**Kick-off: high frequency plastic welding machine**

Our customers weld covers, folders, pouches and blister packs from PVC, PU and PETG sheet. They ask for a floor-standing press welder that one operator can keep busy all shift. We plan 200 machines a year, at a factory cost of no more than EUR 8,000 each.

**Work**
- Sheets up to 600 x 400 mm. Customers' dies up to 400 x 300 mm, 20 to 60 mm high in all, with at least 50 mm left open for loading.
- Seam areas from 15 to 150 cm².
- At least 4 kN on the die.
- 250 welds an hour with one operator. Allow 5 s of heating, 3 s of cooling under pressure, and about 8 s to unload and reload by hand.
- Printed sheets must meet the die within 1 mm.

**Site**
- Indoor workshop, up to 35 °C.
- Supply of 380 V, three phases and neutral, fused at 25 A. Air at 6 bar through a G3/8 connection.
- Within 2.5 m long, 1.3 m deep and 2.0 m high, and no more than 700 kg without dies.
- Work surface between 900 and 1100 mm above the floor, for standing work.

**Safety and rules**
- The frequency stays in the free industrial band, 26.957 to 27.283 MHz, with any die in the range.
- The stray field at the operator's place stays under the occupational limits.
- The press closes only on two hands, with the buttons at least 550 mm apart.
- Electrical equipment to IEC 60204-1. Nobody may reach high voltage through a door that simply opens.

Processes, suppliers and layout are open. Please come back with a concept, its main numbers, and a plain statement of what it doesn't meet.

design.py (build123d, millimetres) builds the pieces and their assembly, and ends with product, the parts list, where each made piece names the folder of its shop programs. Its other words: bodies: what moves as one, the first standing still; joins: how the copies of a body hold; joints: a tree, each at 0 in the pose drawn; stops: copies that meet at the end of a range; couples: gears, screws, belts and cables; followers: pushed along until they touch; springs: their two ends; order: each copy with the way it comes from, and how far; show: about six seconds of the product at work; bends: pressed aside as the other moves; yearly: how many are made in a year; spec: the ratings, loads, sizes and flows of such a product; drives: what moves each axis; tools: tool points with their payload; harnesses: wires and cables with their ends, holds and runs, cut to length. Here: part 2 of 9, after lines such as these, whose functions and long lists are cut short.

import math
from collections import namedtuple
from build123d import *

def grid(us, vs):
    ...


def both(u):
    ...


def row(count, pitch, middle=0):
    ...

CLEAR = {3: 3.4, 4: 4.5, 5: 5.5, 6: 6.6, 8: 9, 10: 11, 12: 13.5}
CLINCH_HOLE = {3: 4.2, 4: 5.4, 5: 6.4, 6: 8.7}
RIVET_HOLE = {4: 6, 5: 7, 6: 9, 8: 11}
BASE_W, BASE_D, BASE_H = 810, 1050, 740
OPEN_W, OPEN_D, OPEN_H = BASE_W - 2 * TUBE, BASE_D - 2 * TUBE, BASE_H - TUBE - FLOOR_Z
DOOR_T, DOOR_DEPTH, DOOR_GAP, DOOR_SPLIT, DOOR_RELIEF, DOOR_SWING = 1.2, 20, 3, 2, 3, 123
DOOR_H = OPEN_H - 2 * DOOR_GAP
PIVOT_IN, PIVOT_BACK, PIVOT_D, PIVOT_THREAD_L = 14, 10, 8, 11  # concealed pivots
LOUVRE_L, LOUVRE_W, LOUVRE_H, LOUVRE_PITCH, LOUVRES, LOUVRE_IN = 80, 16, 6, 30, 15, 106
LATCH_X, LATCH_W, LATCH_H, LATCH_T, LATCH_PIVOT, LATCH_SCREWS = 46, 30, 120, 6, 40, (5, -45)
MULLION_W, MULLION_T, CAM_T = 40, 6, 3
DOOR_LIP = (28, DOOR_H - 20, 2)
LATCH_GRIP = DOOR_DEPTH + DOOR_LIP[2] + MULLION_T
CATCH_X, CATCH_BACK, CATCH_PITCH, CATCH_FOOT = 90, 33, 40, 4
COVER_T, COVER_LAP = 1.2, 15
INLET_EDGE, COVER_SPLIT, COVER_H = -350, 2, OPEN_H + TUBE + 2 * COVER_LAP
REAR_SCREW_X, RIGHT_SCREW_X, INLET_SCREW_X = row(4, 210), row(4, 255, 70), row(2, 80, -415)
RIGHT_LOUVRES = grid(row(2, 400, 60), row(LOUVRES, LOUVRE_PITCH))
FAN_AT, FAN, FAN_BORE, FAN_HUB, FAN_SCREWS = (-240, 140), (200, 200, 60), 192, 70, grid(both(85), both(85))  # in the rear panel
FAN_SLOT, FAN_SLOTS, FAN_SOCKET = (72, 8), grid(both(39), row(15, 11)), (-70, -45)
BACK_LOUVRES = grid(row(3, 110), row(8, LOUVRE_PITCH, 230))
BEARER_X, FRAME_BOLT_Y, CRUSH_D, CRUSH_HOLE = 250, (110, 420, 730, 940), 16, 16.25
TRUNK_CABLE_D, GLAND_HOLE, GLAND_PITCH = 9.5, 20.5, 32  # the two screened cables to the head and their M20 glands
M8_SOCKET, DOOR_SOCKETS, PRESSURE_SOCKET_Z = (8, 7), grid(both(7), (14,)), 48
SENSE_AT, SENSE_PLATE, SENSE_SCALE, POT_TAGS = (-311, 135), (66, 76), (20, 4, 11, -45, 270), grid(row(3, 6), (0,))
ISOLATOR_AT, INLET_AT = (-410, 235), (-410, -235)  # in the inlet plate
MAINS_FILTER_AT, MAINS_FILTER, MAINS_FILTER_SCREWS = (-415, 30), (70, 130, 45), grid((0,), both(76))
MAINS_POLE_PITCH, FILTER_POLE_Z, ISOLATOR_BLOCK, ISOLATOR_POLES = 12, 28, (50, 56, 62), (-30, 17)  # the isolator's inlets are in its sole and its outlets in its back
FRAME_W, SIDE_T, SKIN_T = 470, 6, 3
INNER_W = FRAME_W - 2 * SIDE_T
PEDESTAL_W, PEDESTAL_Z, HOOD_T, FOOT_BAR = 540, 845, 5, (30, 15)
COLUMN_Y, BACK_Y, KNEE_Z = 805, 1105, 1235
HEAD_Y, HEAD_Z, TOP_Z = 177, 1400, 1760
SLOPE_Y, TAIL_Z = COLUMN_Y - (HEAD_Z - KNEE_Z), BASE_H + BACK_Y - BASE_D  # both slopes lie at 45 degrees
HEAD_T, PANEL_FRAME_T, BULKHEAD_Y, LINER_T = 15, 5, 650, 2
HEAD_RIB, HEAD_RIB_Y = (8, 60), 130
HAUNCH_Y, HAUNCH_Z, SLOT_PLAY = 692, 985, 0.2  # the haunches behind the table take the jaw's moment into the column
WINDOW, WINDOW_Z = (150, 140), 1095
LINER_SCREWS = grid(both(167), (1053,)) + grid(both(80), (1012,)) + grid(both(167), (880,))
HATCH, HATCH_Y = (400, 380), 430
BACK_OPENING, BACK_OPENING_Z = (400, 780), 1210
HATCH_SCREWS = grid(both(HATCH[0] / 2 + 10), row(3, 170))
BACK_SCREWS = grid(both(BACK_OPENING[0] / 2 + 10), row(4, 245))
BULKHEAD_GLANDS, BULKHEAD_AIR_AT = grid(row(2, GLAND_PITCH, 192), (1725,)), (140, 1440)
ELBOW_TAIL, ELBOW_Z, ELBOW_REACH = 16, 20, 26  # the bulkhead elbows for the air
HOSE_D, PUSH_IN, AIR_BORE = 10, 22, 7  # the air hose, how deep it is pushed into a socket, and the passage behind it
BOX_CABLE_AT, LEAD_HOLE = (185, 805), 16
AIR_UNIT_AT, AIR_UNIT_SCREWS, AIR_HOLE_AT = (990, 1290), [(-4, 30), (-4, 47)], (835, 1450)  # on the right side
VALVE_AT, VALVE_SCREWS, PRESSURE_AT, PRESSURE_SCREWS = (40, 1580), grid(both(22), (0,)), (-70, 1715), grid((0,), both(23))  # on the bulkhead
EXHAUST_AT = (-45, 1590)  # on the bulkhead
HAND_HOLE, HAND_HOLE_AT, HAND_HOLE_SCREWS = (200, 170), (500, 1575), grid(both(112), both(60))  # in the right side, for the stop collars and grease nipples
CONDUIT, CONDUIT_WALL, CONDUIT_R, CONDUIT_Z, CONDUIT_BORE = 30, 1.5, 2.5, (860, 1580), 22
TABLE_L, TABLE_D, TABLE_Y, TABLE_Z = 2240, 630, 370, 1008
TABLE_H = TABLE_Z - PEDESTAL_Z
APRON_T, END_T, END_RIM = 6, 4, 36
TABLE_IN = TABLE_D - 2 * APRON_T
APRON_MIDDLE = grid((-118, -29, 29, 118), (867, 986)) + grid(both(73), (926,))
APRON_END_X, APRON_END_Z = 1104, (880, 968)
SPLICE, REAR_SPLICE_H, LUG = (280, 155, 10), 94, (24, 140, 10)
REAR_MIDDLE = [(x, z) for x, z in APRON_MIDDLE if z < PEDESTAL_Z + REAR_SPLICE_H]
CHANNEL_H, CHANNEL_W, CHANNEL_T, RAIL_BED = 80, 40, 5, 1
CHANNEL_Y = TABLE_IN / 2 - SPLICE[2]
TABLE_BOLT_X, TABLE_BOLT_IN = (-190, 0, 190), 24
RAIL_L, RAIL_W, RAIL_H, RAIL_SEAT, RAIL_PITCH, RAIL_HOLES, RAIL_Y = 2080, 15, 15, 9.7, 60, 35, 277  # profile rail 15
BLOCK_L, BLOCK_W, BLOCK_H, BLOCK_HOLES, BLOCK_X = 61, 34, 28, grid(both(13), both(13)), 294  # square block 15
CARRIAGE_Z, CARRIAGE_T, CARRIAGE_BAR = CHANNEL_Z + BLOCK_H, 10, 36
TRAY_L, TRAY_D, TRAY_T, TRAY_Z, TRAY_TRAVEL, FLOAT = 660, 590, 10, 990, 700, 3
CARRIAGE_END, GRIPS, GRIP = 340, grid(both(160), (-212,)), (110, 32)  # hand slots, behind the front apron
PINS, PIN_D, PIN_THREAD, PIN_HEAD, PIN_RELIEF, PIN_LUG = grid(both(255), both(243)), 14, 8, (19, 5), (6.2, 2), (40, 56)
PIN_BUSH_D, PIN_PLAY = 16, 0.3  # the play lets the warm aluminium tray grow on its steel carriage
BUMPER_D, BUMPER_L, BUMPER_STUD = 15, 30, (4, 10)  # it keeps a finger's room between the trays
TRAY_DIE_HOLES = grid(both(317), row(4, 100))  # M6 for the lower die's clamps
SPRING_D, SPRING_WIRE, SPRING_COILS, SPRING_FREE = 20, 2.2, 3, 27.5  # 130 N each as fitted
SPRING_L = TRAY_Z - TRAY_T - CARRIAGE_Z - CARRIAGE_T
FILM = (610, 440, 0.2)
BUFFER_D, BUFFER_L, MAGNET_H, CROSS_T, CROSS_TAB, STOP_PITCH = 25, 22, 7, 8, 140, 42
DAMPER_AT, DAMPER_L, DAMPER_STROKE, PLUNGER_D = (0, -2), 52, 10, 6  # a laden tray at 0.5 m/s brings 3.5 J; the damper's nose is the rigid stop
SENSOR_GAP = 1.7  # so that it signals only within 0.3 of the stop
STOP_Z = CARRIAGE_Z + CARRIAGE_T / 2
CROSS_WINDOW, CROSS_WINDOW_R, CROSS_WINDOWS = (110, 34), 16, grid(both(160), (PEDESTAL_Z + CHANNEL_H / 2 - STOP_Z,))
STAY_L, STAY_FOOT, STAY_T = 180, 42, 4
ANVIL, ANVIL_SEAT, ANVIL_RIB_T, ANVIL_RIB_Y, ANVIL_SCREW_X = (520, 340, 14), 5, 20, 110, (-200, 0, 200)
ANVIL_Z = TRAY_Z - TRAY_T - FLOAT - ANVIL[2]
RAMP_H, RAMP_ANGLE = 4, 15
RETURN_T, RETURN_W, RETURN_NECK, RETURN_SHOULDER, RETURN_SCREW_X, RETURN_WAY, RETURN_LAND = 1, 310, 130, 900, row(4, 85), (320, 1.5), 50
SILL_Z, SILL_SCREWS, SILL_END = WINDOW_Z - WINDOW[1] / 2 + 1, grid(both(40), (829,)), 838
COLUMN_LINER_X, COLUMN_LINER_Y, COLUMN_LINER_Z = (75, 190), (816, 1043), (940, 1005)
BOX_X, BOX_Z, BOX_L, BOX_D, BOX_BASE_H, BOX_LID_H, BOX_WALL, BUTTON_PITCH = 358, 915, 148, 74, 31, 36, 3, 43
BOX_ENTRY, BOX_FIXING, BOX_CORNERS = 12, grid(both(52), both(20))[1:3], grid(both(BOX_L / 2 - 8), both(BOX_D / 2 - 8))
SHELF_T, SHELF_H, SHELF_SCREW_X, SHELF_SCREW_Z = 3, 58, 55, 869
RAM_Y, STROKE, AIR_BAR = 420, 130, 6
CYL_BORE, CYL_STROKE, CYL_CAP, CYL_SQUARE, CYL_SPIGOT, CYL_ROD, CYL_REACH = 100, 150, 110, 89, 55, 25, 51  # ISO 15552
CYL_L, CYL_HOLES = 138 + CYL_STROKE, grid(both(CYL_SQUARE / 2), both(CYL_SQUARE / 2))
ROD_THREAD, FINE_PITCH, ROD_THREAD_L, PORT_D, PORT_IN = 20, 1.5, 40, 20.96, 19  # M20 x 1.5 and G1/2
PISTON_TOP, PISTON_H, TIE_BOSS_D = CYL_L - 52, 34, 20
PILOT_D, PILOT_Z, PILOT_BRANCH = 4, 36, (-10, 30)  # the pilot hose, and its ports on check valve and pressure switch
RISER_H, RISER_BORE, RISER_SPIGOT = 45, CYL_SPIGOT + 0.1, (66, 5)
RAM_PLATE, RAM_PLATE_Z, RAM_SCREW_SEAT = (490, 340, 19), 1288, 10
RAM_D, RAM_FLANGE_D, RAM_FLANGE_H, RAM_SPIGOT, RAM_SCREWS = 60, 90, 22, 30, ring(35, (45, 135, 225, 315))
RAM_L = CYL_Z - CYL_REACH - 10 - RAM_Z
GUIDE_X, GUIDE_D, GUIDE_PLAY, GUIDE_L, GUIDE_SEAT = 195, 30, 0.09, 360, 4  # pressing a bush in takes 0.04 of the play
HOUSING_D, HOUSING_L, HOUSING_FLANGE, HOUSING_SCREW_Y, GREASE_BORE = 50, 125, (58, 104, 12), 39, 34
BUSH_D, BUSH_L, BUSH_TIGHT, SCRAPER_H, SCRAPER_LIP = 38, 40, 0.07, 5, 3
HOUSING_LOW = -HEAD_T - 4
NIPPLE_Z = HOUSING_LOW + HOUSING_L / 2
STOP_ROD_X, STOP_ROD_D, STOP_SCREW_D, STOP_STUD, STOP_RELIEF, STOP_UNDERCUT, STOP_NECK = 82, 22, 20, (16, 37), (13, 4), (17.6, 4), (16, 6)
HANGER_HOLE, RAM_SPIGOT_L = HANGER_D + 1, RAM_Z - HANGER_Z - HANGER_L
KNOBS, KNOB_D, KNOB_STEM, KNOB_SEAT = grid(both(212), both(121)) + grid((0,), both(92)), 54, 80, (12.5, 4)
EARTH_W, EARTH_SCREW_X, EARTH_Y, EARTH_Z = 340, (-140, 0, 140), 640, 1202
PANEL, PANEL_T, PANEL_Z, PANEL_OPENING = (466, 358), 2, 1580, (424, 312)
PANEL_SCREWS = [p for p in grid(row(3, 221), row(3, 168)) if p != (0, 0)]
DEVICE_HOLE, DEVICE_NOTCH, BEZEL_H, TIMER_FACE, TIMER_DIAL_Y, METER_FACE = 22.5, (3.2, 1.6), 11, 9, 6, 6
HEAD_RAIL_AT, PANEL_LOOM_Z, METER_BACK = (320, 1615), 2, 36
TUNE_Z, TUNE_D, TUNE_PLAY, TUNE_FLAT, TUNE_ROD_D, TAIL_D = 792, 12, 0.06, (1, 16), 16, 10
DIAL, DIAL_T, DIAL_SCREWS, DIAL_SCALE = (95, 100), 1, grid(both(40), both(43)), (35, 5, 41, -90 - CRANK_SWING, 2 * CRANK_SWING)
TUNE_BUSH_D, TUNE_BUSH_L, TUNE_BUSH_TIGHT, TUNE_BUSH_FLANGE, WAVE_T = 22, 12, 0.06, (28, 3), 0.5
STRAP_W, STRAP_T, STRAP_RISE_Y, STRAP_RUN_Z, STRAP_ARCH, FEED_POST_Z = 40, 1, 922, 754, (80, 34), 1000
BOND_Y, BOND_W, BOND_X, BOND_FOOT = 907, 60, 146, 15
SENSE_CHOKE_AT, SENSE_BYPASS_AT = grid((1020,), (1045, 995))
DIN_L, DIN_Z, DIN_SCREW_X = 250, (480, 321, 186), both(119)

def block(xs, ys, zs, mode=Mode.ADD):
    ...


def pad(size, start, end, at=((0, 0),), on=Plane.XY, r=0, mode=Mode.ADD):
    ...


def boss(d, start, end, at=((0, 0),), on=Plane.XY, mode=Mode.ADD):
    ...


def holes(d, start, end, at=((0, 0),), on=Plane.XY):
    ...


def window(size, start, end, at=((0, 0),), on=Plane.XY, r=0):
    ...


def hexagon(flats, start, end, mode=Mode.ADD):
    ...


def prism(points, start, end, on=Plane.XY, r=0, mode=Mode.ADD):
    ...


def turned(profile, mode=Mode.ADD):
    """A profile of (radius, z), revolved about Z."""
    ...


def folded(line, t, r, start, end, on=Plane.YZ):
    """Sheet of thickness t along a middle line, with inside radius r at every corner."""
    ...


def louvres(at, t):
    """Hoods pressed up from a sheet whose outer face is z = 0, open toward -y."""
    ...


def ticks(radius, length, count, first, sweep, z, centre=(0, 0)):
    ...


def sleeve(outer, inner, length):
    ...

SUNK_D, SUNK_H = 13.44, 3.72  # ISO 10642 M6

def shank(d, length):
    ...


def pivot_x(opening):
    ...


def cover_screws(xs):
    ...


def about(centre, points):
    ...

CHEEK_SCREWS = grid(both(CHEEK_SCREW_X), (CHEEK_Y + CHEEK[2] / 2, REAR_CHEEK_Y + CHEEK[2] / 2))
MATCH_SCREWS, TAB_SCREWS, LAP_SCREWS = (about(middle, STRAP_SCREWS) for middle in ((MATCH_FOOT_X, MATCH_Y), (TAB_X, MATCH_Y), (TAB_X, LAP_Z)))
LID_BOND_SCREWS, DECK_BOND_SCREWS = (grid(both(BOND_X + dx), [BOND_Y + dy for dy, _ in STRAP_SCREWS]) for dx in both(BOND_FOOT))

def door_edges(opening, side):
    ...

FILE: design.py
def door_louvres(opening, side):
    x0, x1 = door_edges(opening, side)
    return grid((x0 + LOUVRE_IN, x1 - LOUVRE_IN), row(LOUVRES, LOUVRE_PITCH))


def door(opening, side):
    """A pan with its face at z = 0, measured from the middle of the opening; the right-hand one carries the latch."""
    x0, x1 = door_edges(opening, side)
    m, y = DOOR_T / 2, DOOR_H / 2
    with BuildPart() as p:
        folded([(m - y, -DOOR_DEPTH), (m - y, -m), (y - m, -m), (y - m, -DOOR_DEPTH)], DOOR_T, DOOR_T, x0 + DOOR_RELIEF, x1 - DOOR_RELIEF)
        folded([(x0 + m, -DOOR_DEPTH), (x0 + m, -m), (x1 - m, -m), (x1 - m, -DOOR_DEPTH)], DOOR_T, DOOR_T, *both(y - DOOR_RELIEF), Plane.XZ)
        louvres(door_louvres(opening, side), DOOR_T)
        holes(PIVOT_D + 0.2, -y, y, [(side * pivot_x(opening), -PIVOT_BACK)], Plane.XZ)
        if side > 0:
            holes(19, -DOOR_T, 0, [(LATCH_X, LATCH_PIVOT)])
            holes(CLEAR[4], -DOOR_T, 0, grid((LATCH_X,), LATCH_SCREWS))
    return p.part


def make_front_door():
    return door(OPEN_W, -1)


def make_front_latch_door():
    return door(OPEN_W, 1)


def make_side_door():
    return door(OPEN_D, -1)


def make_side_latch_door():
    return door(OPEN_D, 1)


def make_door_lip():
    """Welded behind the plain door's edge; the latch door shuts over it, so that one lock holds both."""
    with BuildPart() as p:
        pad(DOOR_LIP, -DOOR_LIP[2], 0, r=3)
    return p.part


def cover_sheet(left, right, xs):
    pad((right - left, COVER_H), -COVER_T, 0, [((left + right) / 2, 0)], r=5)
    holes(CLEAR[5], -COVER_T, 0, cover_screws(xs))


def make_rear_panel():
    with BuildPart() as p:
        cover_sheet(*both(OPEN_W / 2 + COVER_LAP), REAR_SCREW_X)
        window(FAN_SLOT, -COVER_T, 0, about(FAN_AT, FAN_SLOTS), r=3)
        holes(CLEAR[5], -COVER_T, 0, about(FAN_AT, FAN_SCREWS))
    return p.part


def make_cabinet_fan():
    """Its outlet is z = 0. It draws 350 m3/h in by the louvres, past the switchgear, and takes the triode's hot air out: 18 K of rise at half duty."""
    back = -FAN[2]
    with BuildPart() as p:
        pad(FAN, back, 0, r=8)
        holes(FAN_BORE, back, 0)
        pad((FAN_BORE + 4, 1.6), back - 1.6, back, grid((0,), row(24, 7.5)))  # finger guard
        boss(FAN_HUB, back - 2, back + 11)
        holes(8.1, back + 2, back + 11)
        holes(5, -10, 0, FAN_SCREWS)
        pad((16, 12), FAN[1] / 2, FAN[1] / 2 + 6, [FAN_SOCKET], Plane.XZ)  # Mini-Fit socket, three ways
    return p.part


def make_fan_wheel():
    back = -FAN[2]
    with BuildPart() as p:
        turned([(0, back + 2), (4, back + 2), (4, back + 12), (FAN_HUB / 2, back + 12), (FAN_HUB / 2, -20), (0, -20)])
        with Locations((0, 0, -34)):
            with PolarLocations(62, 5):
                Box(60, 36, 1.5, rotation=(35, 0, 0))
    return p.part


def make_right_panel():
    with BuildPart() as p:
        cover_sheet(INLET_EDGE + COVER_SPLIT, OPEN_D / 2 + COVER_LAP, RIGHT_SCREW_X)
        louvres(RIGHT_LOUVRES, COVER_T)
    return p.part


def make_inlet_plate():
    """Carries gland, filter and isolator, and stays on when the right panel comes off."""
    with BuildPart() as p:
        cover_sheet(-OPEN_D / 2 - COVER_LAP, INLET_EDGE, INLET_SCREW_X)
        holes(DEVICE_HOLE, -COVER_T, 0, [ISOLATOR_AT])
        holes(25.5, -COVER_T, 0, [INLET_AT])
        holes(CLEAR[4], -COVER_T, 0, about(MAINS_FILTER_AT, MAINS_FILTER_SCREWS))
    return p.part


def make_mains_filter():
    with BuildPart() as p:
        feet((MAINS_FILTER[0], MAINS_FILTER[1] + 38), CLEAR[4], MAINS_FILTER_SCREWS)
        pad(MAINS_FILTER, 0, MAINS_FILTER[2], r=3)
        for side in both(1):
            holes(6, side * (MAINS_FILTER[1] / 2 - 8), side * MAINS_FILTER[1] / 2, grid(row(5, MAINS_POLE_PITCH), (FILTER_POLE_Z,)), Plane.XZ)
    return p.part


def make_door_pivot():
    """A shoulder screw; its shoulder seats on z = 0."""
    with BuildPart() as p:
        turned([*shank(6, PIVOT_THREAD_L), (3, 0), (PIVOT_D / 2, 0), (PIVOT_D / 2, 4.5), (6.5, 4.5), (6.5, 10), (0, 10)])
        hexagon(4, 7, 10, Mode.SUBTRACT)
    return p.part


def make_door_washer():
    return sleeve(14, PIVOT_D + 0.2, DOOR_GAP)


def make_latch_case():
    with BuildPart() as p:
        pad((LATCH_W, LATCH_H), 0, LATCH_T, r=8)
        chamfer(p.edges().group_by(Axis.Z)[-1], 1.5)
        boss(18, -LATCH_GRIP + 0.1, 0, [(0, LATCH_PIVOT)])
        holes(10.1, -30, LATCH_T, [(0, LATCH_PIVOT)])
        holes(4, 0, LATCH_T - 0.7, grid((0,), LATCH_SCREWS))
    return p.part


def make_latch_handle():
    """Lever and spindle, with a square for the cam."""
    cam = -LATCH_GRIP
    with BuildPart() as p:
        pad((18, 96), LATCH_T + 0.1, LATCH_T + 6, [(0, -36)], r=6)
        chamfer(p.edges().group_by(Axis.Z)[-1], 1.5)
        holes(11, LATCH_T + 5, LATCH_T + 6, [(0, -68)])
        boss(10, cam, LATCH_T + 1)
        pad((7, 7), cam - CAM_T, cam)
        holes(4, cam - CAM_T, cam + 9)
    return p.part


def make_latch_cam():
    """It lies behind the mullion."""
    with BuildPart() as p:
        pad((50, 18), -CAM_T, 0, [(-14, 0)], r=6)
        window((7, 7), -CAM_T, 0)
    return p.part


def door_fitting(gap):
    """Stands on the rail at z = 0 and reaches over the door's flange to within gap of its skin."""
    pad((CATCH_PITCH + 12, 20), 0, CATCH_FOOT, r=3)
    pad((26, 20), 0, 20)
    block(both(13), (0, CATCH_BACK - DOOR_T - gap), (7, 20))
    holes(CLEAR[4], 0, CATCH_FOOT, grid(both(CATCH_PITCH / 2), (0,)))


def make_door_catch():
    with BuildPart() as p:
        door_fitting(0)
    return p.part


def make_door_switch():
    """The door chain comes in by its M8 plug, and goes on from its M8 socket."""
    with BuildPart() as p:
        door_fitting(1)
        outlet, inlet = DOOR_SOCKETS
        boss(M8_SOCKET[0], 10, 10 + M8_SOCKET[1], [inlet], Plane.XZ)
        boss(11, 10, 10 + M8_SOCKET[1], [outlet], Plane.XZ)
        holes(M8_SOCKET[0], 10, 10 + M8_SOCKET[1], [outlet], Plane.XZ)
        boss(5, 10, 10 + M8_SOCKET[1], [outlet], Plane.XZ)
    return p.part


def make_end_plug():
    """Screws into the last door switch, and turns both channels back."""
    with BuildPart() as p:
        turned([(0, 0), (5.5, 0), (5.5, 9), (4.5, 10), (4.5, 22), (0, 22)])
        boss(M8_SOCKET[0], 1 - M8_SOCKET[1], 0)
        holes(5.5, 1 - M8_SOCKET[1], 0)
    return p.part


def make_sensitivity_plate():
    with BuildPart() as p:
        pad(SENSE_PLATE, 0, DIAL_T, r=2)
        holes(11, 0, DIAL_T)
        ticks(*SENSE_SCALE, DIAL_T)
    return p.part


def make_sensitivity_pot():
    """Hangs under the deck by its nut, and is set with a screwdriver."""
    with BuildPart() as p:
        turned([(0, -16), (12, -16), (12, 0), (5, 0), (5, 7), (3, 7), (3, 10), (0, 10)])
        window((6, 1), 8.5, 10)
        pad((3, 0.6), -22, -16, POT_TAGS)
    return p.part


def make_pot_nut():
    with BuildPart() as p:
        hexagon(14, 0, 2.5)
        holes(10, 0, 2.5)
    return p.part


# C-frame
def frame_side():
    """In the plane of y and z, from x = 0."""
    jaw = PEDESTAL_Z - HOOD_T
    prism([(SIDE_T, BASE_H), (BASE_D, BASE_H), (BACK_Y, TAIL_Z), (BACK_Y, TOP_Z), (HEAD_Y, TOP_Z), (HEAD_Y, HEAD_Z), (SLOPE_Y, HEAD_Z),
           (COLUMN_Y, KNEE_Z), (COLUMN_Y, HAUNCH_Z), (HAUNCH_Y, PEDESTAL_Z), (HAUNCH_Y, jaw), (SIDE_T, jaw)], 0, SIDE_T, Plane.YZ)
    holes(LEAD_HOLE, 0, SIDE_T, [BOX_CABLE_AT], Plane.YZ)


def make_left_frame_side():
    with BuildPart() as p:
        frame_side()
    return p.part


def make_right_frame_side():
    with BuildPart() as p:
        frame_side()
        holes(6, 0, SIDE_T, about(AIR_UNIT_AT, AIR_UNIT_SCREWS), Plane.YZ)
        holes(4, 0, SIDE_T, about(HEAD_RAIL_AT, grid((0,), DIN_SCREW_X)), Plane.YZ)
        holes(GLAND_HOLE, 0, SIDE_T, [AIR_HOLE_AT], Plane.YZ)
        window(HAND_HOLE, 0, SIDE_T, [HAND_HOLE_AT], Plane.YZ, 40)
        holes(5, 0, SIDE_T, about(HAND_HOLE_AT, HAND_HOLE_SCREWS), Plane.YZ)
        holes(CLEAR[6], 0, SIDE_T, [SENSE_CHOKE_AT, SENSE_BYPASS_AT], Plane.YZ)
    return p.part


def make_hand_hole_cover():
    with BuildPart() as p:
        pad((HAND_HOLE[0] + 44, HAND_HOLE[1] + 20), 0, COVER_T, r=5)
        holes(CLEAR[5], 0, COVER_T, HAND_HOLE_SCREWS)
    return p.part


def make_harness_conduit():
    """Keeps the field in the column off the two harnesses."""
    with BuildPart() as p:
        pad((CONDUIT, CONDUIT), *CONDUIT_Z, r=CONDUIT_R)
        window((CONDUIT - 2 * CONDUIT_WALL,) * 2, *CONDUIT_Z, r=CONDUIT_R - CONDUIT_WALL)
    return p.part


def make_conduit_bush():
    """Pushed into an end of the conduit, which is z = 0."""
    with BuildPart() as p:
        pad((CONDUIT, CONDUIT), 0, 2, r=CONDUIT_R)
        pad((CONDUIT - 2 * CONDUIT_WALL + 0.6,) * 2, -10, 0, r=CONDUIT_R)
        holes(CONDUIT_BORE, -10, 2)
    return p.part


TABLE_BOLTS = about((0, TABLE_Y), grid(TABLE_BOLT_X, both(CHANNEL_Y - TABLE_BOLT_IN)))


def make_pedestal_hood():
    """Slotted for the haunches; it runs on past both sides of the column."""
    x, z = (PEDESTAL_W - HOOD_T) / 2, PEDESTAL_Z - BASE_H - HOOD_T / 2
    through = (z - HOOD_T, z + HOOD_T)
    with BuildPart() as p:
        folded([(-x, 0), (-x, z), (x, z), (x, 0)], HOOD_T, HOOD_T, -BASE_D, -SIDE_T, Plane.XZ)
        block(both((FRAME_W + SLOT_PLAY) / 2), (COLUMN_Y + LINER_T + SKIN_T, BASE_D), through, Mode.SUBTRACT)
        for side in both(1):
            block((side * (INNER_W - SLOT_PLAY) / 2, side * (FRAME_W + SLOT_PLAY) / 2), (HAUNCH_Y - SLOT_PLAY, BASE_D), through, Mode.SUBTRACT)
        holes(RIVET_HOLE[8], *through, TABLE_BOLTS)
        holes(12, *both(PEDESTAL_W), [(BOX_CABLE_AT[0], BOX_CABLE_AT[1] - BASE_H)], Plane.YZ)  # M12 x 1.5
    return p.part


def make_hood_end():
    """Closes the hood beside the column; the frame side is x = 0 and the foot bar y = 0."""
    with BuildPart() as p:
        block((0, FOOT_BAR[0]), (0, PEDESTAL_Z - HOOD_T - BASE_H - FOOT_BAR[1]), both(HOOD_T / 2))
        fillet(p.edges().filter_by(Axis.Z).group_by(Axis.X)[-1].sort_by(Axis.Y)[-1], HOOD_T + 1)
    return p.part


def make_pedestal_front():
    """About the tuning axis, with its face at z = 0."""
    with BuildPart() as p:
        block(both(PEDESTAL_W / 2), (BASE_H - TUNE_Z, PEDESTAL_Z - TUNE_Z), (-SIDE_T, 0))
        fillet(p.edges().filter_by(Axis.Z).group_by(Axis.Y)[-1], 2 * HOOD_T)
        holes(TUNE_BUSH_D, -SIDE_T, 0)
        holes(3, -SIDE_T, 0, DIAL_SCREWS)
    return p.part


def make_foot_bar():
    with BuildPart() as p:
        block(both(FOOT_BAR[0] / 2), (SIDE_T, BASE_D), (0, FOOT_BAR[1]))
        holes(10, 0, FOOT_BAR[1], grid((0,), FRAME_BOLT_Y))
    return p.part


def throat_line(behind, top_y):
    """Up the column and along the slope, at a distance behind the frame's edge."""
    y, knee = COLUMN_Y + behind, KNEE_Z + behind * math.tan(math.radians(22.5))
    return [(y, PEDESTAL_Z), (y, knee), (top_y, knee + y - top_y)]


THROAT_SCREWS = LINER_SCREWS + grid(EARTH_SCREW_X, (EARTH_Z,))
BULKHEAD_SCREWS = about(VALVE_AT, VALVE_SCREWS) + about(PRESSURE_AT, PRESSURE_SCREWS) + about(EXHAUST_AT, PRESSURE_SCREWS)


def make_throat_plate():
    """Column front, slope and the bulkhead that keeps the field out of the head."""
    y = BULKHEAD_Y + SKIN_T / 2
    with BuildPart() as p:
        folded([*throat_line(LINER_T + SKIN_T / 2, y), (y, TOP_Z - SKIN_T)], SKIN_T, 3 + LINER_T, *both(INNER_W / 2))
        window(WINDOW, -BACK_Y, -COLUMN_Y, [(0, WINDOW_Z)], Plane.XZ, 5)
        holes(CLINCH_HOLE[5], -BACK_Y, -COLUMN_Y, THROAT_SCREWS, Plane.XZ)
        holes(CLEAR[6], -BACK_Y, -COLUMN_Y, [(0, FEED_POST_Z)], Plane.XZ)
        holes(GLAND_HOLE, -COLUMN_Y, 0, [*BULKHEAD_GLANDS, BULKHEAD_AIR_AT], Plane.XZ)
        holes(CLINCH_HOLE[4], -COLUMN_Y, 0, BULKHEAD_SCREWS, Plane.XZ)
    return p.part


def make_throat_liner():
    with BuildPart() as p:
        folded(throat_line(LINER_T / 2, BULKHEAD_Y + 6), LINER_T, 3, *both(INNER_W / 2 - 4))
        window(WINDOW, -BACK_Y, -COLUMN_Y, [(0, WINDOW_Z)], Plane.XZ, 5)
        holes(CLEAR[5], -BACK_Y, -COLUMN_Y, THROAT_SCREWS, Plane.XZ)
        holes(CLEAR[6], -BACK_Y, -COLUMN_Y, [(0, FEED_POST_Z)], Plane.XZ)
    return p.part


HOUSING_SCREWS = grid(both(GUIDE_X), both(HOUSING_SCREW_Y))


def make_head_plate():
    """About the ram's axis."""
    with BuildPart() as p:
        block(both(INNER_W / 2), (HEAD_Y + PANEL_FRAME_T - RAM_Y, BULKHEAD_Y - RAM_Y), (0, HEAD_T))
        holes(RISER_SPIGOT[0], 0, HEAD_T)
        holes(CLEAR[10], 0, HEAD_T, CYL_HOLES)
        holes(STOP_ROD_D + 3, 0, HEAD_T, grid(both(STOP_ROD_X), (0,)))
        holes(HOUSING_D, 0, HEAD_T, grid(both(GUIDE_X), (0,)))
        holes(10, 0, HEAD_T, HOUSING_SCREWS)
    return p.part


def make_head_rib():
    with BuildPart() as p:
        pad((INNER_W, HEAD_RIB[0]), 0, HEAD_RIB[1])
        holes(24, *both(HEAD_RIB[0]), grid(both(140), (HEAD_RIB[1] / 2,)), Plane.XZ)  # take the lifting shackles
    return p.part


def make_panel_frame():
    with BuildPart() as p:
        pad((INNER_W, TOP_Z - HEAD_Z), -PANEL_FRAME_T, 0)
        window(PANEL_OPENING, -PANEL_FRAME_T, 0, r=10)
        holes(4, -PANEL_FRAME_T, 0, PANEL_SCREWS)
    return p.part


def make_roof():
    """About the middle of the hatch."""
    with BuildPart() as p:
        block(both(INNER_W / 2), (HEAD_Y + PANEL_FRAME_T - HATCH_Y, BACK_Y - SKIN_T - HATCH_Y), (-SKIN_T, 0))
        window(HATCH, -SKIN_T, 0, r=15)
        holes(CLINCH_HOLE[5], -SKIN_T, 0, HATCH_SCREWS)
    return p.part


def make_hatch():
    with BuildPart() as p:
        pad((HATCH[0] + 40, HATCH[1] + 20), 0, COVER_T, r=5)
        holes(CLEAR[5], 0, COVER_T, HATCH_SCREWS)
    return p.part


def make_back_plate():
    y, z = BACK_Y - SKIN_T / 2, TAIL_Z + SKIN_T / 2 * math.tan(math.radians(22.5))
    run = z - BASE_H - SKIN_T / 2
    with BuildPart() as p:
        folded([(y, TOP_Z), (y, z), (y - run, z - run)], SKIN_T, SKIN_T, *both(INNER_W / 2))
        window(BACK_OPENING, -BACK_Y, 0, [(0, BACK_OPENING_Z)], Plane.XZ, 15)
        holes(CLINCH_HOLE[5], -BACK_Y, 0, about((0, BACK_OPENING_Z), BACK_SCREWS), Plane.XZ)
    return p.part


def make_back_cover():
    with BuildPart() as p:
        pad((BACK_OPENING[0] + 40, BACK_OPENING[1] + 20), -COVER_T, 0, r=5)
        louvres(BACK_LOUVRES, COVER_T)
        holes(CLEAR[5], -COVER_T, 0, BACK_SCREWS)
    return p.part


def make_anvil_rib():
    high = ANVIL_Z - PEDESTAL_Z
    with BuildPart() as p:
        pad((FRAME_W + 10, ANVIL_RIB_T), 0, high)
        window((140, 54), *both(ANVIL_RIB_T), grid(both(100), (high / 2,)), Plane.XZ, 20)
        holes(8, high - 20, high, grid(ANVIL_SCREW_X, (0,)))
    return p.part


ANVIL_SCREWS = grid(ANVIL_SCREW_X, both(ANVIL_RIB_Y))


def make_anvil():
    """A tray that is pressed down on its way in rides up the ramp at either end."""
    x, t, run = ANVIL[0] / 2, ANVIL[2], RAMP_H / math.tan(math.radians(RAMP_ANGLE))
    with BuildPart() as p:
        pad(ANVIL, 0, t, r=6)
        for side in both(1):
            prism([(side * x, t - RAMP_H), (side * x, t), (side * (x - run), t)], *both(ANVIL[1]), Plane.XZ, mode=Mode.SUBTRACT)
        holes(CLEAR[8], 0, t, ANVIL_SCREWS)
        holes(15, ANVIL_SEAT, t, ANVIL_SCREWS)
        holes(5, -ANVIL[1] / 2, 14 - ANVIL[1] / 2, grid(RETURN_SCREW_X, (t / 2,)), Plane.XZ)
    return p.part


ANVIL_BACK, RETURN_SCREWS = RAM_Y + ANVIL[1] / 2, grid(RETURN_SCREW_X, (ANVIL_Z + ANVIL[2] / 2,))


def make_return_sheet():
    """Carries the welding current from the anvil, under the rear of the table, up the throat liner and over the window's sill."""
    m, y, taper = RETURN_T / 2, COLUMN_Y - RETURN_T / 2, RETURN_SHOULDER + (RETURN_W - RETURN_NECK) / 2
    half = [(RETURN_W / 2, RETURN_SHOULDER), (RETURN_NECK / 2, taper)]
    with BuildPart() as p:
        folded([(ANVIL_BACK + m, ANVIL_Z + ANVIL[2] - 1), (ANVIL_BACK + m, PEDESTAL_Z + m), (y, PEDESTAL_Z + m), (y, RETURN_SHOULDER)], RETURN_T, 2, *both(RETURN_W / 2))
        prism(half + [(-x, z) for x, z in reversed(half)], -y - m, m - y, Plane.XZ)
        folded([(y, taper), (y, SILL_Z + m), (SILL_END, SILL_Z + m)], RETURN_T, 2, *both(RETURN_NECK / 2))
        window((RETURN_LAND + 6, CHANNEL_W + 10), PEDESTAL_Z, PEDESTAL_Z + RETURN_T, [(0, TABLE_Y + CHANNEL_Y - CHANNEL_W / 2)], r=3)
        holes(CLEAR[5], -ANVIL_BACK - RETURN_T, -ANVIL_BACK, RETURN_SCREWS, Plane.XZ)
        holes(CLEAR[6], -y - m, m - y, [(0, FEED_POST_Z)], Plane.XZ)
        holes(CLEAR[5], SILL_Z, SILL_Z + RETURN_T, SILL_SCREWS)
    return p.part


def make_column_liner():
    """Takes the welding current on from the sill, down the column, to the matching coil and the bond straps on its two feet."""
    m, (inner, outer), (fork, shoulder) = RETURN_T / 2, COLUMN_LINER_X, COLUMN_LINER_Z
    y, sole = COLUMN_LINER_Y[0] + m, (BASE_H, BASE_H + RETURN_T)
    with BuildPart() as p:
        block(both(outer), (y - m, y + m), (fork, shoulder))
        folded([(y, shoulder), (y, SILL_Z - m), (SILL_END, SILL_Z - m)], RETURN_T, 2, *both(RETURN_NECK / 2))
        for leg in ((-outer, -inner), (inner, outer)):
            folded([(y, fork), (y, BASE_H + m), (COLUMN_LINER_Y[1], BASE_H + m)], RETURN_T, 2, *leg)
        holes(28, -y - m, m - y, [(0, FEED_POST_Z)], Plane.XZ)
        holes(CLINCH_HOLE[5], SILL_Z - RETURN_T, SILL_Z, SILL_SCREWS)
        window((2 * BOND_FOOT + 4, BOND_W + 6), *sole, grid(both(BOND_X - BOND_FOOT + 2), (BOND_Y,)), r=2)
        holes(CLEAR[5], *sole, CHEEK_SCREWS + DECK_BOND_SCREWS + MATCH_SCREWS)
    return p.part

# Table
FRONT_SCREWS, REAR_SCREWS = (middle + grid(both(APRON_END_X), APRON_END_Z) for middle in (APRON_MIDDLE, REAR_MIDDLE))
SHELF_SCREWS = [(x + dx, SHELF_SCREW_Z) for x, dx in grid(both(BOX_X), both(SHELF_SCREW_X))]


def apron(places):
    """Its lower edge is y = 0 and its face z = 0."""
    screws = about((0, -PEDESTAL_Z), places)
    pad((TABLE_L, TABLE_H), -APRON_T, 0, [(0, TABLE_H / 2)], r=4)
    holes(CLEAR[6], -APRON_T, 0, screws)
    with Locations(*screws):
        Cone(3, SUNK_D / 2, SUNK_H, align=(Align.CENTER, Align.CENTER, Align.MAX), mode=Mode.SUBTRACT)


def make_front_apron():
    with BuildPart() as p:
        apron(FRONT_SCREWS)
        holes(6, -APRON_T, 0, about((0, -PEDESTAL_Z), SHELF_SCREWS))
    return p.part


def make_rear_apron():
    with BuildPart() as p:
        apron(REAR_SCREWS)
        window((RETURN_WAY[0], 2 * RETURN_WAY[1]), -APRON_T, 0)
    return p.part


def make_table_end():
    """Its outer face is x = 0."""
    m = END_T / 2
    with BuildPart() as p:
        folded([(-m, 0), (-m, TABLE_H - m), (-END_RIM, TABLE_H - m)], END_T, END_T, *both(TABLE_IN / 2), Plane.XZ)
    return p.part


def make_corner_lug():
    with BuildPart() as p:
        pad(LUG, -LUG[2], 0)
        holes(6, -LUG[2], 0, grid((0,), both((APRON_END_Z[1] - APRON_END_Z[0]) / 2)))
    return p.part


def apron_bracket(high, screws, low=0):
    with BuildPart() as p:
        pad((SPLICE[0], high - low), -SPLICE[2], 0, [(0, (high + low) / 2)], r=4)
        holes(6, -SPLICE[2], 0, about((0, -PEDESTAL_Z), screws))
    return p.part


def make_front_bracket():
    return apron_bracket(SPLICE[1], APRON_MIDDLE)


def make_rear_bracket():
    return apron_bracket(REAR_SPLICE_H, REAR_MIDDLE, RETURN_WAY[1])


def make_table_channel():
    """Its back is y = 0 and its underside z = 0."""
    half = TABLE_L / 2 - END_T
    with BuildPart() as p:
        block(both(half), (0, CHANNEL_W), (0, CHANNEL_H))
        block(both(half), (CHANNEL_T, CHANNEL_W), (CHANNEL_T, CHANNEL_H - CHANNEL_T), Mode.SUBTRACT)
        block(both(half), (CHANNEL_Y - RAIL_Y - RAIL_W / 2, CHANNEL_W), (CHANNEL_H - RAIL_BED, CHANNEL_H), Mode.SUBTRACT)  # the rail lies against this shoulder
        holes(4, CHANNEL_H - CHANNEL_T, CHANNEL_H, grid(row(RAIL_HOLES, RAIL_PITCH), (CHANNEL_Y - RAIL_Y,)))  # rail bed 15
        holes(10, 0, CHANNEL_T, grid(TABLE_BOLT_X, (TABLE_BOLT_IN,)))
        for side in both(1):
            block((side * RETURN_LAND / 2, side * RETURN_WAY[0] / 2), (0, CHANNEL_W), (0, RETURN_WAY[1]), Mode.SUBTRACT)  # the return sheet passes here
    return p.part


def make_cross_plate():
    """Ties the channels and carries damper, magnet and sensor; its face is z = 0."""
    low = PEDESTAL_Z + CHANNEL_T - STOP_Z
    high = low + CHANNEL_H - 2 * CHANNEL_T
    with BuildPart() as p:
        block(both(CHANNEL_Y - CHANNEL_T), (low, high), (-CROSS_T, 0))
        pad((CROSS_TAB, 68), -CROSS_T, 0, [(0, -20)], r=6)
        window(CROSS_WINDOW, -CROSS_T, 0, CROSS_WINDOWS, r=CROSS_WINDOW_R)
        holes(6, -CROSS_T, 0, [(-STOP_PITCH, 0)])
        holes(12.4, -CROSS_T, 0, [DAMPER_AT, (STOP_PITCH, 0)])  # sensor bracket M12
    return p.part


def make_window_grommet():
    """It lines the cross plate's window that the sensors' leads hang from; its smaller lip is pushed through."""
    with BuildPart() as p:
        (wide, high), r, wall, lip, barb = CROSS_WINDOW, CROSS_WINDOW_R, 2, 4, 1
        pad((wide + 2 * lip, high + 2 * lip), 0, wall, r=r + lip)
        pad((wide, high), -CROSS_T, 0, r=r)
        pad((wide + 2 * barb, high + 2 * barb), -CROSS_T - wall, -CROSS_T, r=r + barb)
        window((wide - 2 * wall, high - 2 * wall), -CROSS_T - wall, wall, r=r - wall)
    return p.part


def make_table_stay():
    m = STAY_T / 2
    with BuildPart() as p:
        folded([(m, PEDESTAL_Z - BASE_H), (m, m), (STAY_FOOT, m)], STAY_T, STAY_T, *both(STAY_L / 2), Plane.XZ)
    return p.part


def make_guide_rail():
    at = grid(row(RAIL_HOLES, RAIL_PITCH), (0,))
    with BuildPart() as p:
        prism(rail_section(0), *both(RAIL_L / 2), Plane.YZ)
        holes(4.5, 0, RAIL_H, at)
        holes(7.5, RAIL_SEAT, RAIL_H, at)
    return p.part


def rail_section(play):
    w, waist = RAIL_W / 2 + play, 0.325 * RAIL_W + play
    half = [(w, 0), (w, 5), (waist, 7.5), (waist, 9.5 - play), (w, 12 - play), (w, RAIL_H + play)]
    return half + [(-y, z) for y, z in reversed(half)]


def make_runner_block():
    with BuildPart() as p:
        pad((40, BLOCK_W), 4.3, BLOCK_H)
        pad((BLOCK_L, BLOCK_W - 1), 4.3, BLOCK_H - 4)  # end seals
        boss(5, -BLOCK_L / 2 - 5, 0, [(0, BLOCK_H - 8)], Plane.YZ)  # grease nipple
        prism(rail_section(0.05), *both(BLOCK_L), Plane.YZ, mode=Mode.SUBTRACT)
        holes(4, BLOCK_H - 7, BLOCK_H, BLOCK_HOLES)
    return p.part


BLOCKS = grid(both(BLOCK_X), both(RAIL_Y))
BLOCK_SCREWS = [hole for centre in BLOCKS for hole in about(centre, BLOCK_HOLES)]


def make_carriage():
    """A U that is open toward -x, so that it passes round the anvil."""
    with BuildPart() as p:
        pad((TRAY_L / 2 + CARRIAGE_END, TRAY_D), 0, CARRIAGE_T, [((CARRIAGE_END - TRAY_L / 2) / 2, 0)], r=4)
        window((2 * CARRIAGE_END, TRAY_D - 2 * CARRIAGE_BAR), 0, CARRIAGE_T, [(-CARRIAGE_BAR, 0)], r=10)
        pad(PIN_LUG, 0, CARRIAGE_T, [(x, y + math.copysign(13, y)) for x, y in PINS], r=12)
        holes(CLEAR[4], 0, CARRIAGE_T, BLOCK_SCREWS)
        holes(PIN_BUSH_D, 0, CARRIAGE_T, PINS)
        holes(BUMPER_STUD[0], -TRAY_L / 2, BUMPER_STUD[1] + 3 - TRAY_L / 2, [(-RAIL_Y, CARRIAGE_T / 2)], Plane.YZ)
    return p.part


def make_tray():
    with BuildPart() as p:
        pad((TRAY_L, TRAY_D), 0, TRAY_T, r=6)
        with BuildSketch():
            with Locations(*GRIPS):
                SlotOverall(*GRIP)
        extrude(amount=TRAY_T, mode=Mode.SUBTRACT)
        holes(PIN_THREAD, 0, TRAY_T, PINS)
        holes(6, 0, TRAY_T, TRAY_DIE_HOLES)
    return p.part


def make_tray_pin():
    """Its shoulder seats under the tray at z = 0; the head stops the springs' lift."""
    r, low, (neck, relief) = (PIN_D - PIN_PLAY) / 2, -SPRING_L - CARRIAGE_T, PIN_RELIEF
    with BuildPart() as p:
        turned([(0, low), (r, low), (r, 0), (neck / 2, 0), (neck / 2, relief), (PIN_THREAD / 2, relief), (PIN_THREAD / 2, TRAY_T - 1.8), (PIN_THREAD / 2 - 0.8, TRAY_T - 1), (0, TRAY_T - 1)])
        hexagon(PIN_HEAD[0], low - PIN_HEAD[1], low)
    return p.part


def make_pin_bush():
    return sleeve(PIN_BUSH_D, PIN_D, CARRIAGE_T)


def make_carriage_bumper():
    """Meets the other carriage if both are pushed in, and drives it out."""
    d, length = BUMPER_STUD
    with BuildPart() as p:
        turned([*shank(d, length), (d / 2, 0), (BUMPER_D / 2, 0), (BUMPER_D / 2, BUMPER_L - 1), (BUMPER_D / 2 - 1, BUMPER_L), (0, BUMPER_L)])
    return p.part


def make_tray_spring():
    return sleeve(SPRING_D, SPRING_D - 2 * SPRING_WIRE, SPRING_L)


def make_buffer_sheet():
    with BuildPart() as p:
        pad(FILM, 0, FILM[2], r=5)
    return p.part


def studded(length, stud, socket=0):
    with BuildPart() as p:
        turned([*shank(6, stud), (3, 0), (BUFFER_D / 2, 0), (BUFFER_D / 2, length - 1), (BUFFER_D / 2 - 1, length), (0, length)])
        if socket:
            holes(6, length - socket, length)
    return p.part


def make_tray_buffer():
    """A shock absorber, set in the cross plate by two nuts."""
    with BuildPart() as p:
        boss(12, BUFFER_L - DAMPER_L, BUFFER_L)
        holes(PLUNGER_D + 0.1, 0, BUFFER_L)
    return p.part


def make_buffer_plunger():
    """Its tip is z = 0."""
    with BuildPart() as p:
        boss(PLUNGER_D, -2 * DAMPER_STROKE, 0)
    return p.part


def make_magnet_mount():
    """Lets the magnet lie flat on the carriage."""
    return studded(BUFFER_L - MAGNET_H, CROSS_T, 7)


def make_tray_magnet():
    return studded(MAGNET_H, 6)


def make_tray_sensor():
    with BuildPart() as p:
        boss(12, -20, BUFFER_L - SENSOR_GAP)
    return p.part


def make_button_shelf():
    """The apron's face is y = 0 and the box's seat z = 0."""
    m = SHELF_T / 2
    with BuildPart() as p:
        folded([(-m, -SHELF_H), (-m, -m), (4 - BOX_D, -m)], SHELF_T, SHELF_T, *both(BOX_L / 2 - 2))
        holes(CLEAR[6], 0, SHELF_T, grid(both(SHELF_SCREW_X), (SHELF_SCREW_Z - BOX_Z,)), Plane.XZ)
        holes(CLEAR[4], -SHELF_T, 0, about((0, -BOX_D / 2 - 1), BOX_FIXING))
    return p.part


def box_shell(high, floor, roof):
    pad((BOX_L, BOX_D), 0, high, r=7)
    window((BOX_L - 2 * BOX_WALL, BOX_D - 2 * BOX_WALL), floor, high - roof, r=4)
    boss(12, 0, high, BOX_CORNERS)


def make_button_box():
    with BuildPart() as p:
        box_shell(BOX_BASE_H, BOX_WALL, 0)
        holes(4, BOX_BASE_H - 12, BOX_BASE_H, BOX_CORNERS)
        holes(CLEAR[4], 0, BOX_WALL, BOX_FIXING)
        holes(BOX_ENTRY, 0, BOX_L, [(0, BOX_BASE_H / 2)], Plane.YZ)
    return p.part


def make_button_box_lid():
    with BuildPart() as p:
        box_shell(BOX_LID_H, 0, PANEL_T)
        fillet(p.faces().sort_by(Axis.Z)[-1].outer_wire().edges(), 1.5)
        holes(CLEAR[4], 0, BOX_LID_H, BOX_CORNERS)
        holes(8.6, BOX_LID_H - 6, BOX_LID_H, BOX_CORNERS)
        device_holes(0, BOX_LID_H, grid(row(3, BUTTON_PITCH), (0,)))
    return p.part


# Press
def make_cylinder():
    """Its front face is z = 0, the rod leaves toward -z and the ports face +y."""
    with BuildPart() as p:
        pad((CYL_CAP, CYL_CAP), 0, 40, r=10)
        pad((CYL_CAP, CYL_CAP), CYL_L - 40, CYL_L, r=10)
        boss(CYL_BORE + 7, 40, CYL_L - 40)
        boss(TIE_BOSS_D, 40, CYL_L - 40, CYL_HOLES)
        boss(CYL_SPIGOT, -32, 0)
        holes(CYL_BORE, 52, PISTON_TOP)
        holes(CYL_ROD + 0.1, -32, 52)
        holes(10, 0, 18, CYL_HOLES)
        holes(10, CYL_L - 18, CYL_L, CYL_HOLES)
        holes(PORT_D, -CYL_CAP / 2, 15 - CYL_CAP / 2, grid((0,), (PORT_IN, CYL_L - PORT_IN)), Plane.XZ)
        holes(10, PORT_IN - 5, CYL_L - PORT_IN + 5, [(0, CYL_CAP / 2 - 17)])
    return p.part


def make_piston_rod():
    with BuildPart() as p:
        top, end = PISTON_TOP, -CYL_REACH - ROD_THREAD_L
        turned([(0, end), (ROD_THREAD / 2, end), (ROD_THREAD / 2, -CYL_REACH), (CYL_ROD / 2, -CYL_REACH), (CYL_ROD / 2, top - PISTON_H),
                (CYL_BORE / 2 - 0.05, top - PISTON_H), (CYL_BORE / 2 - 0.05, top), (0, top)])
    return p.part


def make_stroke_sensor():
    """Its clip sits on a tie rod, which lies along Y."""
    with BuildPart() as p:
        pad((TIE_BOSS_D + 5, 14), 0, 15)
        pad((8, 28), 15, 22, r=1)
        holes(TIE_BOSS_D, -7, 7, on=Plane.XZ)
    return p.part


def make_cylinder_riser():
    with BuildPart() as p:
        pad((CYL_CAP + 4, CYL_CAP + 4), 0, RISER_H, r=10)
        boss(RISER_SPIGOT[0] - 0.04, -RISER_SPIGOT[1], 0)  # centres the cylinder between the guides
        holes(RISER_BORE, -RISER_SPIGOT[1], RISER_H)  # ISO 15552 mounting, bore 100
        holes(CLEAR[10], 0, RISER_H, CYL_HOLES)
    return p.part


def port_valve(high, pilot=False):
    """Screws into a G1/2 port; the hose leaves along +x, and the hoses of pilot and gauge port along -x."""
    with BuildPart() as p:
        turned([(0, -10), (PORT_D / 2, -10), (PORT_D / 2, 0), (14, 0), (14, high), (4, high), (4, high + 12), (8, high + 12), (8, high + 18), (0, high + 18)])
        hexagon(22, high, high + 7)
        boss(19, 0, 34, [(0, 14)], Plane.YZ)
        holes(AIR_BORE, 0, 34, [(0, 14)], Plane.YZ)
        holes(HOSE_D, 34 - PUSH_IN, 34, [(0, 14)], Plane.YZ)
        holes(9, -10, 14)
        if pilot:
            boss(10, -22, 0, [(0, PILOT_Z), (0, 14)], Plane.YZ)
            holes(PILOT_D, -22, -14, [(0, PILOT_Z), (0, 14)], Plane.YZ)
    return p.part


def make_flow_control():
    return port_valve(28)


def make_check_valve():
    return port_valve(44, pilot=True)


def make_solenoid_valve():
    with BuildPart() as p:
        pad((96, 40), 0, 27, r=2)
        block((48, 102), both(15), (2, 25))
        block((66, 94), both(13), (25, 58))
        holes(CLEAR[4], 0, 27, VALVE_SCREWS)
        for xs, start, end in ((both(12), -42, -20), ((0,), 20, 42)):
            boss(19, start, end, grid(xs, (13.5,)), Plane.XZ)
            holes(HOSE_D, start, end, grid(xs, (13.5,)), Plane.XZ)
        boss(17, 20, 48, grid(both(23), (13.5,)), Plane.XZ)  # silencers
    return p.part


def make_pressure_switch(manifold=True):
    with BuildPart() as p:
        feet((30, 56), CLEAR[4], PRESSURE_SCREWS)
        pad((30, 30), 0, 62, r=3)
        if manifold:
            boss(19, -30, 30, [(0, 13.5)], Plane.YZ)
            holes(AIR_BORE, -30, 30, [(0, 13.5)], Plane.YZ)
            for side in both(1):
                holes(HOSE_D, side * (30 - PUSH_IN), side * 30, [(0, 13.5)], Plane.YZ)
        boss(9, 0, 23, [PILOT_BRANCH], Plane.XZ)
        holes(PILOT_D, 15, 23, [PILOT_BRANCH], Plane.XZ)
        boss(M8_SOCKET[0], 15, 15 + M8_SOCKET[1], [(0, PRESSURE_SOCKET_Z)], Plane.YZ)
    return p.part


def make_air_elbow():
    """Its threaded tail passes a wall; one hose goes into the tail, and the other leaves along +x."""
    with BuildPart() as p:
        boss(20, -ELBOW_TAIL, 0)
        hexagon(24, 0, 6)
        boss(20, 6, ELBOW_Z + 10)
        boss(19, 0, ELBOW_REACH, [(0, ELBOW_Z)], Plane.YZ)
        holes(HOSE_D, -ELBOW_TAIL, PUSH_IN - ELBOW_TAIL)
        holes(AIR_BORE, 0, ELBOW_Z)
        holes(AIR_BORE, -4, ELBOW_REACH, [(0, ELBOW_Z)], Plane.YZ)
        holes(HOSE_D, ELBOW_REACH - PUSH_IN, ELBOW_REACH, [(0, ELBOW_Z)], Plane.YZ)
    return p.part


def make_air_unit():
    """Dump valve, filter-regulator with gauge and lubricator on their wall bracket; air flows toward -x."""
    with BuildPart() as p:
        block(both(42), (-20, 55), (0, 3))
        block(both(20), both(15), (3, 20))
        block((-53, 88), both(20), (15, 68))
        boss(44, 20, 118, grid(both(27), (42,)), Plane.XZ)
        boss(10, 118, 132, [(27, 42)], Plane.XZ)
        for x, d, high in ((27, 38, 85), (-27, 20, 48), (71, 26, 42)):
            boss(d, -high, -20, [(x, 42)], Plane.XZ)
        boss(42, 68, 92, [(27, 0)])
        holes(16.66, 75, 88, [(0, 42)], Plane.YZ)  # G3/8 port
        holes(AIR_BORE, -53, 88, [(0, 42)], Plane.YZ)
        holes(HOSE_D, -53, PUSH_IN - 53, [(0, 42)], Plane.YZ)
        holes(CLEAR[6], 0, 3, AIR_UNIT_SCREWS)
    return p.part


def housing_flange(start, end):
    """Cast with draft from its underside."""
    with BuildSketch(Plane.XY.offset(start)) as s:
        RectangleRounded(*HOUSING_FLANGE[:2], 20)
    extrude(s.sketch, end - start, taper=1.5)


def make_bush_housing():
    """An iron casting whose flange seats on the head plate at z = 0; grease lies between the two bush seats."""
    low, top, seat = HOUSING_LOW, HOUSING_LOW + HOUSING_L, SCRAPER_H + BUSH_L
    with BuildPart() as p:
        boss(HOUSING_D - 0.04, low, top)
        housing_flange(0, HOUSING_FLANGE[2])
        holes(GREASE_BORE, low, top)
        holes(BUSH_D, low, low + seat)
        holes(BUSH_D, top - seat, top)
        rims = p.edges().filter_by(GeomType.CIRCLE).group_by(Axis.Z)
        chamfer(rims[0] + rims[-1], 1)
        holes(CLEAR[10], 0, HOUSING_FLANGE[2], grid((0,), both(HOUSING_SCREW_Y)))
        holes(6, 0, HOUSING_D, [(0, NIPPLE_Z)], Plane.YZ)
    return p.part


def make_guide_bush():
    with BuildPart() as p:
        boss(BUSH_D + BUSH_TIGHT, 0, BUSH_L)
        holes(GUIDE_D, 0, BUSH_L)
        chamfer(p.edges().filter_by(GeomType.CIRCLE), 0.8)
    return p.part


def make_rod_scraper():
    with BuildPart() as p:
        r, lip = (GUIDE_D - GUIDE_PLAY) / 2, SCRAPER_H + SCRAPER_LIP
        turned([(r + 1, 0), (BUSH_D / 2, 0), (BUSH_D / 2, SCRAPER_H), (r + 2.2, SCRAPER_H), (r + 0.8, lip), (r, lip), (r, lip - 1), (r + 1, SCRAPER_H - 1)])
    return p.part


def make_grease_nipple():
    """DIN 71412 A, M6."""
    with BuildPart() as p:
        turned([*shank(6, 5.5), (3, 0), (3, 4), (2.2, 5.5), (3.25, 7.5), (3.25, 8.2), (2, 10), (0, 10)])
        hexagon(7, 0, 3)
        holes(2, -5.5, 10)
    return p.part


def make_guide_rod():
    with BuildPart() as p:
        boss(GUIDE_D - GUIDE_PLAY, 0, GUIDE_L)
        chamfer(p.edges().filter_by(GeomType.CIRCLE), 1)
        holes(12, 0, 34)
    return p.part


def make_ram():
    with BuildPart() as p:
        r, spigot = RAM_D / 2, RAM_SPIGOT / 2 - 0.02
        turned([(0, -RAM_SPIGOT_L), (spigot - 1, -RAM_SPIGOT_L), (spigot, 1 - RAM_SPIGOT_L), (spigot, 0), (RAM_FLANGE_D / 2, 0), (RAM_FLANGE_D / 2, RAM_FLANGE_H - 1),
                (RAM_FLANGE_D / 2 - 1, RAM_FLANGE_H), (r, RAM_FLANGE_H), (r, RAM_L - 2), (r - 2, RAM_L), (0, RAM_L)])
        holes(ROD_THREAD, RAM_L - 36, RAM_L)  # rod end M20 x 1.5
        holes(12, -RAM_SPIGOT_L, 26)
        holes(8, 0, RAM_FLANGE_H, RAM_SCREWS)
    return p.part


def make_ram_plate():
    t = RAM_PLATE[2]
    with BuildPart() as p:
        pad(RAM_PLATE, 0, t, r=3)
        holes(RAM_SPIGOT, 0, t)
        holes(CLEAR[8], 0, t, RAM_SCREWS)
        holes(15, 0, RAM_SCREW_SEAT, RAM_SCREWS)
        holes(CLEAR[12], 0, t, grid(both(GUIDE_X), (0,)))
        holes(GUIDE_D, t - GUIDE_SEAT, t, grid(both(GUIDE_X), (0,)))
        holes(STOP_STUD[0] + 0.5, 0, t, grid(both(STOP_ROD_X), (0,)))
        holes(12, 0, t, KNOBS)
    return p.part
